Car body shops use robots to carry stamped panels from one fixture to the next, and each panel must be located by the same holes all the way. They need a spring-loaded locating pin unit for the gripper, used in pairs. Its tip lands on the fixture's fixed pin and stays in contact while the panel slides from one pin to the other.

The unit works among spatter, dust and weld fields, without air or oil lines. The robot's 24 V DC controller must know when the pin is fully out and fully in. It is a middle-priced product, made at 1,500 a year. The maker is a tooling firm with CNC machining, grinding, laser cutting, welding and presswork. It buys in castings, extrusions, mouldings, springs, heat treatment and coatings.

The gripper has the NAAMS hole pattern and takes a lug 25 mm thick, centred on the pin axis. The holes cross the lug in a row 25 mm from that axis. Measured back from the extended tip, 11 mm bolt holes lie at 87 and 117 mm, and 8 mm dowel holes at 102 and 132 mm. The fixed pin's nose suits a 120 degree conical seat, 5.6 mm across.

| Need | Target or limit |
|---|---|
| Travel | at least 45 mm |
| Clear reach ahead of the housing, pin out | at least 55 mm |
| Panel hole; error caught | 13 mm; 2.5 mm off centre |
| Tip force, out; in | 15 to 30 N; at most 125 N |
| Side load where the full diameter starts | 100 N, no damage |
| Overtravel against the end stop | 500 N |
| Free side play, same place | ±0.15 mm |
| Dowel row to pin axis | 25 ±0.05 mm |
| Length; section | 240 mm; 70 x 45 mm |
| Mass | 0.7 kg |
| Life | 2 million strokes |
| Pin change on the gripper | at most four screws |

The designer's answer:

## What the robot and the panel do to the pin

Three loads matter. The spring works on every stroke. A panel pulls sideways with 100 N, which is worst with the pin fully out. An overtravelling robot drives the pin against its rear stop with 500 N on top of the spring force.

I take 50 mm of travel, 5 more than asked. The pin stands 72 mm beyond the front plate: 50 for the stroke, 18 for a taper and 4 of full shank, so the taper never enters the guide. At 10 degrees a side the taper narrows the 12.96 mm shank to 6.6 mm, which catches a 13 mm hole 3.2 mm off centre.

## Fitting the stroke into 240 mm

| Layout | Result at the limits |
|---|---|
| Spring behind a solid 43 mm sleeve | 244 mm long with a 50 mm stroke: too long; a shorter stroke or sleeve would fit |
| Two springs beside the pin | A width of 45 mm leaves bores of about 12 mm. Each spring needs some 43 coils of 1.4 mm wire and stands 124 mm long. With a yoke and end walls the unit is about 213 mm long: no gain, and more pieces |
| One spring, sunk 30 mm into the sleeve | 72 + 6 + 79 + 57 = 214 mm: chosen |

The 79 mm body holds the gripper's hole row, and a 57 mm rear cap houses the rest of the spring.

## Keeping a long pin straight

The sleeve alone could guide the pin. A 100 N side load would then put 251 N and 151 N on the sleeve's two ends. The front plate is needed anyway as the forward stop, so I make it a second guide, 9 mm long. The reactions fall to 225 N at the plate and 125 N at the sleeve's rear. The guide sees 225 / (13 x 8.7) = 2.0 MPa.

A 24.99 mm pilot centres the plate in the 25 mm bore, so the two guides stay in line after a pin change. Each guide has 0.04 mm of play.

The pin sits 5 mm deep in the sleeve, held by one axial M5 screw. Side load bends this joint with 125 N x 37.5 mm = 4.7 N·m. Tightened to 5 N·m, the screw clamps with about 5 kN, and the faces part only at about 9 N·m.

## A spring guided by two pockets

The wire is 2.2 mm, the outside diameter 20.5 mm, with 22 active coils. The rate is 81,500 x 2.2⁴ / (8 x 18.3³ x 22) = 1.77 N/mm. Fitted 12.5 mm short of free it gives 22 N, and 111 N after the stroke.

At seven times its mean diameter in length, the spring could buckle. Pockets of 21.5 mm guide it for 30 mm in the sleeve and 37 mm in the cap. At full stroke the two pockets meet and enclose all 67 mm of it. The sleeve lands on a shoulder in the cap there, 14 mm before the coils close.

## Knowing where the pin is

Proximity sensors set through the wall would each need a sealed hole into the bore, among weld dust. Instead, a magnet ring rides in the sleeve and is sensed through the wall by two weld-immune switches. The pin may turn freely. This needs a non-magnetic body and sleeve.

The ring stops 12 and 62 mm behind the body's front face. The switches slide in T-slots on two 45 degree flanks, with 5.4 mm of wall between slot floor and bore. The front plate is cut back so that they can enter past it.

## Air, and a pin that slips off

A 2 mm hole in the sleeve joins the chambers at its two ends. The unit then breathes only the pin's own volume, 132 mm² x 50 mm = 6.6 cm³ a stroke, through a notch at the rear, away from the panel.

If the tip slips off at full stroke, the spring releases (22 + 111) / 2 x 50 mm = 3.3 J. I estimate that air through the small hole slows the pin to about 2.4 m/s. That is still to be tested.

## A lug crowded with holes

The first bolt hole starts 19.5 mm from the pin axis. A plate screw 18 mm out on that side, as on the nose side, would cut 1 mm into it. At 16 mm it has 1 mm of wall to the bolt hole and 1 mm to the bore, or 0.5 mm at the bore's chamfered mouth. The plate therefore fits one way round only.

## Materials and processes at 1,500 a year

A steel body would weigh 97 cm³ x 7.85 = 0.76 kg alone, so body and cap are aluminium. An extrusion gives both T-slots without milling, and a year's bodies need only about 130 m of it.

| Piece | Material | Process | What it asks of the shape |
|---|---|---|---|
| Body | aluminium 6061-T6 | extruded hollow, sawn, bored, drilled, hard anodised | one section throughout; rounded slot floors; bore cut oversize for the coat |
| Rear cap | aluminium 6061-T6 | turned from bar, flange milled, anodised | root radius; walls of 2 mm or more |
| Front plate | steel C45 | laser-cut, milled, hardened to 45 HRC, ground, blackened | guide, pilot and seat ground in one holding |
| Pin | 16MnCr5 | turned, case-hardened to 58–62 HRC, ground | plain cylinder; thread kept soft |
| Sleeve | phosphor bronze | turned in two chuckings, air hole drilled in a jig | outside, groove and pin seat cut together |
| Spring | spring steel | coiled, ends closed and ground | index 8.3 |

The magnet ring, switches, M5 screws and lock washers are bought. All five M5 screws take a 4 mm key.

## Putting it together

1. Screw the cap to the body.
2. Spring the magnet ring into the sleeve's groove, seat the pin and fit its screw from behind with thread adhesive.
3. Grease the bore, spring and sleeve. Load the spring from the front, then the sleeve with its pin.
4. Pass the plate over the pin, press its pilot home against 22 N and fit two screws.
5. Slide in the switches and set one at each end of the stroke.

## Check against the brief

| Target | Verdict |
|---|---|
| Gripper holes; tip seat | met: 78 + 9, 24, 39 and 54 = 87, 102, 117 and 132 mm, in a 25 mm lug; 120 degrees, 5.6 mm across |
| Spatter and dust; no air or oil lines | not shown, as there is no wiper; no lines needed |
| Travel, at least 45 mm | met: 50 mm |
| Clear reach, at least 55 mm | met: 65 mm past the plate's screw heads |
| Panel hole 13 mm; error caught 2.5 mm | met: 12.96 mm shank; 3.2 mm |
| Tip force | met with no side load on the pin: 22 and 111 N; friction adds to both on the way in when a panel pulls sideways, and most at first contact; not met above about 13 to 20 N of side load, where friction takes the force with the pin out beyond the 15 to 30 N allowed |
| Tip stays on the fixed pin | not met above about 40 to 60 N of side load |
| 100 N side load | met: pin 58.5 mm x 100 N / 209 mm³ = 28 MPa, where the core yields at about 600; guide 2.0 MPa; pin joint stays closed |
| 500 N overtravel | met: stop ring 500 / 53 mm² = 9 MPa, against about 240 for the aluminium; with the spring force added, 306 N on each cap screw |
| Side play, ±0.15 mm | met at nominal sizes: 0.07 mm, pin out; about 0.1 with the bore at the top of H7 and the plate to one side; the tolerances of pin, sleeve and guide bore must fit in the rest |
| Dowel row ±0.05 mm | to be tested; no margin, as it is cut in a second set-up, whose errors must be added up before release |
| Length 240 mm; section 70 x 45 mm | met: 214 mm; 62 x 38 mm, switches included |
| Mass, 0.7 kg | met: about 0.6 kg |
| 2 million strokes | to be tested; estimated spring fatigue factor only 1.07; wire grade and shot peening must be settled first |
| Both ends signalled at 24 V | to be tested: two switches are fitted, but the magnet must reach them through 5.4 mm of wall; its field there is still to be worked out |
| Pin change, at most four screws | met: three screws |
| Middle price | not costed; every piece must be priced before release |

Weak spots, of which the first three stay open:

- **Return under side load.** The guides' friction is 0.35 to 0.52 of the side load, for a coefficient of 0.10 to 0.15. With 22 N the pin comes right out only below about 40 to 60 N. At 100 N it would need up to 52 N, over the 30 N allowed at first contact. Before release the guides must be changed so that their friction under the panel's pull stays below 7 N: the pin then returns with at least 22 - 7 = 15 N at its tip, and first contact stays within 22 + 7 = 29 N. At 100 N, with 225 + 125 = 350 N on the two guides, that is a coefficient of about 0.02, too low for greased metal. Rolling guides could reach it, but their size, side play and sealing against weld dust are still to be worked out. The model doesn't have this change yet: it still shows the guides described above.
- **No wiper or bumper.** Dust is kept down only by close fits and little breathing, and a slipped pin strikes the plate metal to metal. The guide needs a wiper and the front stop a bumper; neither is in the model yet.
- **Thin walls.** One plate screw has 1 mm on either side, and 0.5 mm at the bore's mouth. Whether tightening it bulges the bore must be worked out.
- **No flats on pin or sleeve.** The pin must be held in a collet to free its screw.
- **Narrow tip.** The rim round the dimple is 0.5 mm wide, though both its edges are obtuse.

design.py (build123d, millimetres) builds the pieces and their assembly, and ends with product, the parts list, where each made piece names the folder of its shop programs. Its other words: bodies: what moves as one, the first standing still; joints: a tree, each at 0 in the pose drawn; stops: copies that meet at the end of a range; springs: their two ends; order: each copy with the way it comes from, and how far; show: about six seconds of the product at work; stands: false if it is held, hung or bolted down; mounted: what a wall, door or bench holds; part_of: the larger machine; in_place: wound, tied or threaded where it sits; yearly: how many are made in a year; spec: the ratings, loads, sizes and flows of such a product; turn: leaves its place by turning.

FILE: design.py
from math import radians, sqrt, tan

from build123d import *


STROKE = 50
EDGE = 0.3  # edge break

# Body: an extruded profile about the pin's axis, front face at z = 0
BODY_L, BODY_T = 79, 38
NOSE_X, SHOULDER_X, LUG_X, LUG_T = -25, 12, 37, 25
FLANK = 22.5  # axis to the two 45 degree flanks
CORNER = 1  # chamfer of the long corners on the lug's side
BORE_D, BORE_LEAD = 25, 0.5  # H7 after anodising
SLOT_ANGLES = (225, 135)  # near and far flank
SLOT_MOUTH, SLOT_W, SLOT_DEPTH, SLOT_LIP = 5.4, 7, 4.6, 1.2  # takes a standard T-slot cylinder switch
SLOT_FLOOR = FLANK - SLOT_DEPTH
DIE_R = 0.4  # the corners of the slot's floor, rounded for the extrusion die
VENT_W, VENT_DEPTH = 3, 0.6  # an air notch in the rear face, from the bore to the far slot

# NAAMS mounting pattern in the lug: two 8 mm dowels and two M10 screws
ROW_X, ROW_PITCH, FIRST_DOWEL = 25, 15, 24
DOWEL_D, BOLT_D = 8, 11
DOWEL_Z = (FIRST_DOWEL, FIRST_DOWEL + 2 * ROW_PITCH)
BOLT_Z = (FIRST_DOWEL - ROW_PITCH, FIRST_DOWEL + ROW_PITCH)

# M5 socket screws (ISO 4762) on lock washers (DIN 7980)
SCREW_D, SCREW_PITCH, TAP_DRILL, SCREW_HOLE = 5, 0.8, 4.2, 5.5
HEAD_D, HEAD_H, KEY_AF, KEY_DEPTH = 8.5, 5, 4, 2.75
WASHER_D, WASHER_BORE, WASHER_T, WASHER_SPLIT = 8.8, 5.1, 1.6, 0.3
CAP_SCREW_X = (-20, 20)
PLATE_SCREW_X = (-18, 16)  # the one on the lug's side stands midway between the bore and the first bolt hole
END_SCREW_L, PIN_SCREW_L = 16, 20
BODY_THREAD, PIN_THREAD = 12, 13  # the tap goes at least 3 pitches past each screw's tip
DRILL_PAST, DRILL_POINT = 2.5, 140  # tap drill beyond the thread

# Rear cap, flange face at z = 0
CAP_D, CAP_H = 30, 57
FLANGE_D, FLANGE_W, FLANGE_T = 50, 37, 5
FLANGE_SIDE, FLANGE_END = 15, 6.6  # lengths of the lozenge's sides and ends
CAP_ROOT_R = 0.4  # left by the turning tool
CAP_FLOOR, CAP_BORE_D = 3, 26

# Front plate, the pin's hardened guide, outer face at z = 0
PLATE_L, PLATE_W, PLATE_T, PLATE_FLAT = 45, 32, 6, 10
PILOT_H, PILOT_PLAY, PILOT_ROOT_R = 3, 0.01, 0.5  # the pilot centres the guide in the body's bore
PILOT_D = BORE_D - PILOT_PLAY
GUIDE_L = PLATE_T + PILOT_H

# Pin, tip at z = 0
PIN_D, PIN_PLAY = 13, 0.04  # for a 13 mm locating hole
PIN_OUT, TAPER_L, TAPER_ANGLE = 72, 18, 10
SHANK_D = PIN_D - PIN_PLAY
TIP_D = SHANK_D - 2 * TAPER_L * tan(radians(TAPER_ANGLE))
DIMPLE_D, DIMPLE_ANGLE = 5.6, 120  # seats on the nose of a NAAMS locating pin
DIMPLE_DEPTH = DIMPLE_D / 2 / tan(radians(DIMPLE_ANGLE / 2))
SEAT_DEPTH, SEAT_PLAY, PIN_CHAMFER = 5, 0.01, 0.5  # the sleeve's seat is bored to suit the pin
SEAT_D = SHANK_D + SEAT_PLAY
PIN_L = PIN_OUT + GUIDE_L + SEAT_DEPTH

# Sleeve, front face at z = 0, and its magnet
SLEEVE_L, SLEEVE_PLAY, SLEEVE_CHAMFER = 43, 0.04, 0.5
SLEEVE_D = BORE_D - SLEEVE_PLAY
POCKET_Z = 13  # floor of the spring's pocket
POCKET_D, POCKET_LEAD = 21.5, 0.5  # in sleeve and cap alike; the lead lets the coils slide past
GROOVE_D, GROOVE_W, GROOVE_Z = 20, 4.15, 7
AIR_D, AIR_X, AIR_ANGLE = 2, 9.3, 10  # passes the air from the front face to the pocket, and damps the return
MAGNET_D, MAGNET_W, MAGNET_SPLIT = 24.5, 4, 0.5
MAGNET_Z = PILOT_H + GROOVE_Z + MAGNET_W / 2  # from the body's front face
CAP_STOP = PILOT_H + SLEEVE_L + STROKE - BODY_L  # the shoulder in the cap that ends the stroke

# Spring: 22 N with the pin out, 111 N with it in
SPRING_D, SPRING_WIRE, SPRING_COILS, SPRING_PRELOAD = 20.5, 2.2, 22, 12.5
SPRING_FITTED = BODY_L + CAP_H - CAP_FLOOR - PILOT_H - POCKET_Z
SPRING_FREE = SPRING_FITTED + SPRING_PRELOAD

# Cylinder switch: sensing end at z = 0, x outward from the slot's floor
SWITCH_L, SWITCH_W, SWITCH_H, SWITCH_R = 29, 5, 5.9, 2
SWITCH_HEAD_L, SWITCH_NOTCH_L, SWITCH_NOTCH_H = 17.5, 6, 3.6
SWITCH_FOOT_W, SWITCH_LIFT = 6.4, 0.3  # its screw lifts the foot against the slot's lips
SWITCH_SCREW_Z = SWITCH_HEAD_L + SWITCH_NOTCH_L / 2
SWITCH_SCREW_HEAD, SWITCH_SCREW_HEAD_H, SWITCH_SCREW_SLOT, SWITCH_SCREW_KEY = 4.4, 1, 0.7, 1.5
SWITCH_SCREW_D, SWITCH_SCREW_L = 2.5, 4.1  # the tip meets the slot's floor while the head stands free
LAMP_W, LAMP_L, LAMP_DEPTH = 3.4, 1.6, 0.3  # indicator window in the tail
LEAD_X, LEAD_D, LEAD_L, COLLAR_D, COLLAR_L = 2.7, 3, 4, 4, 1.5
SWITCH_SENSOR = 12  # from the sensing end to the point that answers to the magnet
NEAR_SWITCH_Z = MAGNET_Z - SWITCH_SENSOR  # sensing ends, from the body's front face: over the magnet with the pin out
FAR_SWITCH_Z = MAGNET_Z + STROKE + SWITCH_SENSOR  # and, turned end for end, with the pin in

# Heights in the unit
FRONT_Z = PIN_OUT + PLATE_T
SLEEVE_Z = FRONT_Z + PILOT_H
REAR_Z = FRONT_Z + BODY_L

UP = (Align.CENTER, Align.CENTER, Align.MIN)
OUT = (Align.MIN, Align.CENTER)


def lozenge(length, width, side, end):
    """Corners of the eight-sided outline of flange and plate, anticlockwise."""
    half = [(length / 2, -end / 2), (length / 2, end / 2), (side / 2, width / 2), (-side / 2, width / 2)]
    return half + [(-x, -y) for x, y in half]


FLANGE_OUTLINE = lozenge(FLANGE_D, FLANGE_W, FLANGE_SIDE, FLANGE_END)
PLATE_OUTLINE = lozenge(PLATE_L, PLATE_W, PLATE_FLAT, PLATE_FLAT)


def circles(piece, d):
    """The round edges of one diameter, from the bottom up."""
    return piece.edges().filter_by(GeomType.CIRCLE).filter_by(lambda e: abs(2 * e.radius - d) < 0.001).sort_by(Axis.Z)


def point_length(d, angle=DRILL_POINT):
    return d / 2 / tan(radians(angle / 2))


def tapped_hole(thread):
    """A blind M5 hole from z = 0 down: thread, tap drill and its point."""
    drilled = thread + DRILL_PAST
    with BuildPart() as hole:
        with BuildSketch(Plane.XZ):
            Polygon((0, 0), (0, -drilled - point_length(TAP_DRILL)), (TAP_DRILL / 2, -drilled),
                    (TAP_DRILL / 2, -thread), (SCREW_D / 2, -thread), (SCREW_D / 2, 0), align=None)
        revolve(axis=Axis.Z)
    return hole.part


def body_section():
    reach = FLANK * sqrt(2)  # where the flanks would meet the x axis
    with BuildSketch() as section:
        Polygon((NOSE_X, 0), (LUG_X, 0), (LUG_X, LUG_T / 2), (SHOULDER_X, LUG_T / 2), (SHOULDER_X, BODY_T / 2),
                (BODY_T / 2 - reach, BODY_T / 2), (NOSE_X, reach + NOSE_X), align=None)
        corners = section.vertices()
        chamfer([corners.group_by(Axis.X)[-1].sort_by(Axis.Y)[-1], corners.group_by(Axis.Y)[-1].sort_by(Axis.X)[-1]], CORNER)
        mirror(about=Plane.XZ)
        with BuildSketch(mode=Mode.PRIVATE) as slot:
            Rectangle(SLOT_DEPTH - SLOT_LIP, SLOT_W, align=OUT)
            fillet(slot.vertices().group_by(Axis.X)[0], DIE_R)
            Rectangle(2 * SLOT_DEPTH, SLOT_MOUTH, align=OUT)
        with Locations(*[Rot(Z=angle) * Pos(SLOT_FLOOR) for angle in SLOT_ANGLES]):
            add(slot.sketch, mode=Mode.SUBTRACT)
    return section.sketch


def make_body():
    section, hole = body_section(), tapped_hole(BODY_THREAD)
    with BuildPart() as body:
        extrude(section, BODY_L, dir=(0, 0, 1))
        Hole(BORE_D / 2)
        chamfer(circles(body, BORE_D), BORE_LEAD)
        with Locations(Location((0, 0, BODY_L), (0, 0, SLOT_ANGLES[1]))):
            Box(SLOT_FLOOR + 1, VENT_W, 2 * VENT_DEPTH, align=(*OUT, Align.CENTER), mode=Mode.SUBTRACT)
        for d, heights in ((DOWEL_D, DOWEL_Z), (BOLT_D, BOLT_Z)):
            with Locations(*[Location((ROW_X, 0, z), (90, 0, 0)) for z in heights]):
                Hole(d / 2)
        with Locations(*[Location((x, 0, 0), (180, 0, 0)) for x in PLATE_SCREW_X], *[(x, 0, BODY_L) for x in CAP_SCREW_X]):
            add(hole, mode=Mode.SUBTRACT)
    return body.part


def make_rear_cap():
    with BuildPart() as cap:
        with BuildSketch():
            Polygon(*FLANGE_OUTLINE, align=None)
            Circle(FLANGE_D / 2, mode=Mode.INTERSECT)  # the ears end on the turned diameter
        extrude(amount=FLANGE_T)
        Cylinder(CAP_D / 2, CAP_H, align=UP)
        fillet(circles(cap, CAP_D)[0], CAP_ROOT_R)
        chamfer(circles(cap, CAP_D)[-1], EDGE)
        Cylinder(POCKET_D / 2, CAP_H - CAP_FLOOR, align=UP, mode=Mode.SUBTRACT)
        Cylinder(CAP_BORE_D / 2, CAP_STOP, align=UP, mode=Mode.SUBTRACT)
        chamfer(circles(cap, POCKET_D)[0], POCKET_LEAD)
        with Locations(*[(x, 0) for x in CAP_SCREW_X]):
            Hole(SCREW_HOLE / 2)
    return cap.part


def make_front_plate():
    with BuildPart() as plate:
        with BuildSketch():
            Polygon(*PLATE_OUTLINE, align=None)
        extrude(amount=PLATE_T)
        Cylinder(PILOT_D / 2, GUIDE_L, align=UP)
        fillet(circles(plate, PILOT_D)[0], PILOT_ROOT_R)
        Hole(PIN_D / 2)
        chamfer([circles(plate, d)[-1] for d in (PILOT_D, PIN_D)], EDGE)
        with Locations(*[(x, 0) for x in PLATE_SCREW_X]):
            Hole(SCREW_HOLE / 2)
    return plate.part


def make_pin():
    hole = tapped_hole(PIN_THREAD)
    with BuildPart() as pin:
        with BuildSketch(Plane.XZ):
            Polygon((0, DIMPLE_DEPTH), (DIMPLE_D / 2, 0), (TIP_D / 2, 0), (SHANK_D / 2, TAPER_L),
                    (SHANK_D / 2, PIN_L), (0, PIN_L), align=None)
        revolve(axis=Axis.Z)
        chamfer(circles(pin, SHANK_D)[-1], PIN_CHAMFER)
        with Locations((0, 0, PIN_L)):
            add(hole, mode=Mode.SUBTRACT)
    return pin.part


def make_sleeve():
    with BuildPart() as sleeve:
        Cylinder(SLEEVE_D / 2, SLEEVE_L, align=UP)
        chamfer(circles(sleeve, SLEEVE_D), SLEEVE_CHAMFER)
        with BuildSketch(Plane.XY.offset(GROOVE_Z)):
            Circle(BORE_D / 2)
            Circle(GROOVE_D / 2, mode=Mode.SUBTRACT)
        extrude(amount=GROOVE_W, mode=Mode.SUBTRACT)
        Cylinder(SEAT_D / 2, SEAT_DEPTH, align=UP, mode=Mode.SUBTRACT)
        with Locations((0, 0, SLEEVE_L)):
            CounterBoreHole(SCREW_HOLE / 2, POCKET_D / 2, SLEEVE_L - POCKET_Z)
        chamfer(circles(sleeve, POCKET_D)[-1], POCKET_LEAD)
        with Locations(Location((AIR_X, 0, 0), (0, -AIR_ANGLE, 0))):
            Hole(AIR_D / 2)
    return sleeve.part


def make_spring():
    with BuildPart() as spring:
        Cylinder(SPRING_D / 2, SPRING_FITTED, align=UP)
        Hole(SPRING_D / 2 - SPRING_WIRE)
    return spring.part


def make_magnet():
    """A split ring of rubber-bonded neodymium, magnetised along its axis, which opens to go into its groove."""
    with BuildPart() as magnet:
        with BuildSketch():
            Circle(MAGNET_D / 2)
            Circle(GROOVE_D / 2, mode=Mode.SUBTRACT)
            Rectangle(MAGNET_D, MAGNET_SPLIT, align=OUT, mode=Mode.SUBTRACT)
        extrude(amount=MAGNET_W)
    return magnet.part


def make_screw(length):
    with BuildPart() as screw:
        Cylinder(HEAD_D / 2, HEAD_H, align=UP)
        with Locations((0, 0, -length)):
            Cylinder(SCREW_D / 2, length, align=UP)
        chamfer([circles(screw, SCREW_D)[0], circles(screw, HEAD_D)[-1]], SCREW_D / 10)
        with BuildSketch(Plane.XY.offset(HEAD_H)):
            RegularPolygon(KEY_AF / 2, 6, major_radius=False)
        extrude(amount=-KEY_DEPTH, mode=Mode.SUBTRACT)
    return screw.part


def make_lock_washer():
    with BuildPart() as washer:
        Cylinder(WASHER_D / 2, WASHER_T, align=UP)
        Hole(WASHER_BORE / 2)
        with Locations(Location((WASHER_D / 2, 0, WASHER_T / 2), (30, 0, 0))):
            Box(WASHER_D / 2, WASHER_SPLIT, 4 * WASHER_T, mode=Mode.SUBTRACT)
    return washer.part


def make_switch():
    with BuildPart() as switch:
        with BuildSketch() as section:
            with Locations((SWITCH_LIFT, 0)):
                Rectangle(SWITCH_H - SWITCH_LIFT, SWITCH_W, align=OUT)
                fillet(section.vertices().group_by(Axis.X)[-1], SWITCH_R)
                Rectangle(SLOT_DEPTH - SLOT_LIP - SWITCH_LIFT, SWITCH_FOOT_W, align=OUT)
        extrude(amount=SWITCH_L)
        with BuildSketch(Plane.YZ.offset(SWITCH_NOTCH_H)):
            with Locations((0, SWITCH_SCREW_Z)):
                Rectangle(SWITCH_FOOT_W, SWITCH_NOTCH_L)
        extrude(amount=SWITCH_H, mode=Mode.SUBTRACT)
        with BuildSketch(Plane.YZ.offset(SWITCH_H - LAMP_DEPTH)):
            with Locations((0, (SWITCH_HEAD_L + SWITCH_NOTCH_L + SWITCH_L) / 2)):
                Rectangle(LAMP_W, LAMP_L)
        extrude(amount=LAMP_DEPTH, mode=Mode.SUBTRACT)
        with Locations(Location((0, 0, SWITCH_SCREW_Z), (0, 90, 0))):
            Hole(SWITCH_SCREW_D / 2)
    return switch.part


def make_switch_screw():
    with BuildPart() as screw:
        with BuildSketch(Plane.YZ):
            Circle(SWITCH_SCREW_D / 2)
        extrude(amount=SWITCH_SCREW_L)
        with BuildSketch(Plane.YZ.offset(SWITCH_SCREW_L)):
            Circle(SWITCH_SCREW_HEAD / 2)
        extrude(amount=SWITCH_SCREW_HEAD_H)
        with Locations((SWITCH_SCREW_L + SWITCH_SCREW_HEAD_H, 0, 0)):
            Box(2 * SWITCH_SCREW_SLOT, SWITCH_SCREW_SLOT, SWITCH_SCREW_HEAD, mode=Mode.SUBTRACT)
        with BuildSketch(Plane.YZ.offset(SWITCH_SCREW_L + SWITCH_SCREW_HEAD_H)):
            RegularPolygon(SWITCH_SCREW_KEY / 2, 6, major_radius=False)
        extrude(amount=-SWITCH_SCREW_KEY, mode=Mode.SUBTRACT)
    return screw.part


def make_switch_lead():
    """Strain relief and the start of the three-core lead"""
    with BuildPart() as lead:
        Cylinder(COLLAR_D / 2, COLLAR_L, align=UP)
        Cylinder(LEAD_D / 2, LEAD_L, align=UP)
    return lead.part


if __name__ == "__main__":
    washer, end_screw = make_lock_washer(), make_screw(END_SCREW_L)
    switch, switch_screw, switch_lead = make_switch(), make_switch_screw(), make_switch_lead()
    cap_seats = [Pos(x, 0, REAR_Z + FLANGE_T) for x in CAP_SCREW_X]
    plate_seats = [Pos(x, 0, PIN_OUT) * Rot(X=180) for x in PLATE_SCREW_X]
    pin_seat = Pos(Z=SLEEVE_Z + POCKET_Z)
    switch_seats = [Rot(Z=SLOT_ANGLES[0]) * Pos(SLOT_FLOOR, 0, FRONT_Z + NEAR_SWITCH_Z),  # senses the pin out
                    Rot(Z=SLOT_ANGLES[1]) * Pos(SLOT_FLOOR, 0, FRONT_Z + FAR_SWITCH_Z) * Rot(X=180)]  # senses it in
    assembly = Compound(children=[
        Pos(Z=FRONT_Z) * make_body(),  # Body-1
        Pos(Z=REAR_Z) * make_rear_cap(),  # Rear cap-1
        Pos(Z=PIN_OUT) * make_front_plate(),  # Front plate-1
        Pos() * make_pin(),  # Pin-1
        Pos(Z=SLEEVE_Z) * make_sleeve(),  # Sleeve-1
        Pos(Z=SLEEVE_Z + GROOVE_Z) * make_magnet(),  # Magnet ring-1
        pin_seat * make_spring(),  # Spring-1
        *[seat * washer for seat in (*cap_seats, *plate_seats, pin_seat)],  # Lock washer
        *[seat * Pos(Z=WASHER_T) * end_screw for seat in cap_seats],  # Cap screw
        *[seat * Pos(Z=WASHER_T) * end_screw for seat in plate_seats],  # Plate screw
        pin_seat * Pos(Z=WASHER_T) * make_screw(PIN_SCREW_L),  # Pin screw-1
        *[seat * switch for seat in switch_seats],  # Switch
        *[seat * Pos(Z=SWITCH_SCREW_Z) * switch_screw for seat in switch_seats],  # Switch screw
        *[seat * Pos(LEAD_X, 0, SWITCH_L) * switch_lead for seat in switch_seats],  # Switch lead
    ])

SWITCH = "T-slot cylinder switch, solid state, weld-field immune, PNP 10-30 V DC 0.1 A, with clamp screw and three-core lead"
SWITCH_THREAD = {"d": SWITCH_SCREW_D, "pitch": 0.45}
REAR, FRONT = [0, 0, 1], [0, 0, -1]


def switch_setting(n, screw_z, to_front, to_rear):
    """Half a turn of its screw frees switch n, which then slides up to the cap's flange or out at the front."""
    outward = Vector(1, 0, 0).rotate(Axis.Z, SLOT_ANGLES[n - 1])
    at = list(outward * SLOT_FLOOR + Vector(0, 0, FRONT_Z + screw_z))
    return [{"name": f"setting {n}", "type": "slide", "on": "housing", "moves": f"switch {n}", "at": at, "axis": REAR,
             "range": [-to_front, to_rear], "comes_out": True, "after": {f"clamp {n}": 180}, "holds_by": [f"Switch screw-{n}", "Body-1"]},
            {"name": f"clamp {n}", "type": "screw", "on": f"switch {n}", "moves": f"switch screw {n}", "at": at, "axis": list(outward),
             "pitch": SWITCH_THREAD["pitch"], "range": [0, 180]}]


product = {
    "name": "Spring-loaded robot transfer locating pin unit",
    "yearly": 1500,
    "pieces": {
        "Body": {"folder": "body", "material": "aluminium 6061-T6", "finish": "#787878 anodised aluminium"},
        "Rear cap": {"folder": "rear_cap", "material": "aluminium 6061-T6", "finish": "#a8a8a5 anodised aluminium"},
        "Front plate": {"folder": "front_plate", "material": "steel C45", "finish": "blackened steel"},
        "Pin": {"folder": "pin", "material": "case-hardening steel 16MnCr5", "finish": "steel"},
        "Sleeve": {"folder": "sleeve", "material": "phosphor bronze", "finish": "bronze"},
        "Spring": {"folder": "spring", "material": "spring steel", "finish": "steel"},
        "Magnet ring": {"bought": f"split piston magnet ring {MAGNET_D} x {GROOVE_D} x {MAGNET_W}, rubber-bonded neodymium",
                        "material": "rubber NBR", "finish": "black rubber", "grams": 3},
        "Lock washer": {"bought": "spring lock washer M5, DIN 7980, square section, 5.1 x 8.8 x 1.6",
                        "material": "zinc steel", "finish": "#cfd49a zinc steel", "grams": 0.42},
        "Cap screw": {"bought": f"ISO4762 M5x{END_SCREW_L}", "finish": "#17608a paint"},
        "Plate screw": {"bought": f"ISO4762 M5x{END_SCREW_L}", "finish": "#17608a paint"},
        "Pin screw": {"bought": f"ISO4762 M5x{PIN_SCREW_L}", "finish": "#17608a paint"},
        "Switch": {"bought": SWITCH, "material": "PA6-GF30", "finish": "#c9c932 plastic", "grams": 1.5,
                   "threads": [{"male": False, **SWITCH_THREAD, "from": [SWITCH_LIFT, 0, SWITCH_SCREW_Z], "to": [SWITCH_NOTCH_H, 0, SWITCH_SCREW_Z]}]},
        "Switch screw": {"bought": SWITCH, "material": "stainless steel 304", "finish": "stainless steel", "grams": 0.3,
                         "threads": [{"male": True, **SWITCH_THREAD, "from": [0, 0, 0], "to": [SWITCH_SCREW_L, 0, 0]}]},
        "Switch lead": {"bought": SWITCH, "material": "PVC", "finish": "dark grey plastic", "grams": 0.1},
    },
    "bodies": {"housing": ["Body-1"],
               "plunger": ["Pin-1", "Sleeve-1", "Magnet ring-1", "Lock washer-5", "Pin screw-1"],
               **{f"switch {n}": [f"Switch-{n}", f"Switch lead-{n}"] for n in (1, 2)},
               **{f"switch screw {n}": [f"Switch screw-{n}"] for n in (1, 2)}},
    "joints": [{"name": "stroke", "type": "turn-slide", "on": "housing", "moves": "plunger",  # nothing keeps the pin from turning
                "at": [0, 0, SLEEVE_Z], "axis": REAR, "range": {"slide": [0, STROKE], "turn": [-180, 180]}},
               *switch_setting(1, NEAR_SWITCH_Z + SWITCH_SCREW_Z, NEAR_SWITCH_Z + SWITCH_L, BODY_L - NEAR_SWITCH_Z - SWITCH_L - COLLAR_L),
               *switch_setting(2, FAR_SWITCH_Z - SWITCH_SCREW_Z, FAR_SWITCH_Z, BODY_L - FAR_SWITCH_Z)],
    "stops": [{"joint": "stroke.slide", "at": 0, "between": ["Sleeve-1", "Front plate-1"]},
              {"joint": "stroke.slide", "at": STROKE, "between": ["Sleeve-1", "Rear cap-1"]}],
    "springs": [{"copy": "Spring-1", "from": ["plunger", [0, 0, SLEEVE_Z + POCKET_Z]],
                 "to": ["housing", [0, 0, REAR_Z + CAP_H - CAP_FLOOR]]}],

    # Bore, sleeve, pin and spring are greased, and the five M5 screws get removable thread adhesive; neither is listed
    "order": [
        {"put": ["Body-1"]},
        {"put": ["Rear cap-1"], "from": REAR, "travel": 20},
        {"put": ["Lock washer-1", "Lock washer-2"], "from": REAR, "travel": CAP_H},
        {"put": ["Cap screw-1", "Cap screw-2"], "from": REAR, "travel": CAP_H + END_SCREW_L},
        {"group": "pin kit", "steps": [
            {"put": ["Sleeve-1"]},
            {"put": ["Magnet ring-1"], "in_place": "opened"},
            {"put": ["Pin-1"], "from": FRONT, "travel": 20},
            {"put": ["Lock washer-5"], "from": REAR, "travel": SLEEVE_L},
            {"put": ["Pin screw-1"], "from": REAR, "travel": SLEEVE_L + PIN_SCREW_L}]},
        {"put": ["Spring-1"], "from": FRONT, "travel": BODY_L + CAP_H},
        {"put": ["@pin kit"], "from": FRONT, "travel": SLEEVE_L + 10},
        {"put": ["Front plate-1"], "from": FRONT, "travel": PIN_L},
        {"put": ["Lock washer-3", "Lock washer-4"], "from": FRONT, "travel": PIN_L},
        {"put": ["Plate screw-1", "Plate screw-2"], "from": FRONT, "travel": PIN_L + END_SCREW_L},
        {"put": ["Switch-1", "Switch screw-1", "Switch lead-1"], "from": FRONT, "travel": 2 * PIN_L},
        {"put": ["Switch-2", "Switch screw-2", "Switch lead-2"], "from": FRONT, "travel": 2 * PIN_L},
    ],
    "show": [{"move": {"stroke.slide": STROKE}, "seconds": 1.8}, {"move": {"stroke.slide": 0}, "seconds": 1.2},
             {"move": {"stroke.slide": STROKE}, "seconds": 1.8}, {"move": {"stroke.slide": 0}, "seconds": 1.2}],
    "stands": False,
    "mounted": ["Body-1"],
    "part_of": "robot gripper",
    "spec": {"size": [LUG_X - NOSE_X, BODY_T, REAR_Z + CAP_H], "grams": 600, "volts": 24,
             "loads": [{"on": "Pin-1", "newtons": 100, "way": [1, 0, 0], "at": [0, 0, TAPER_L]},
                       {"joint": "stroke.slide", "newtons": 500}]},  # an overtravel against the stop
}
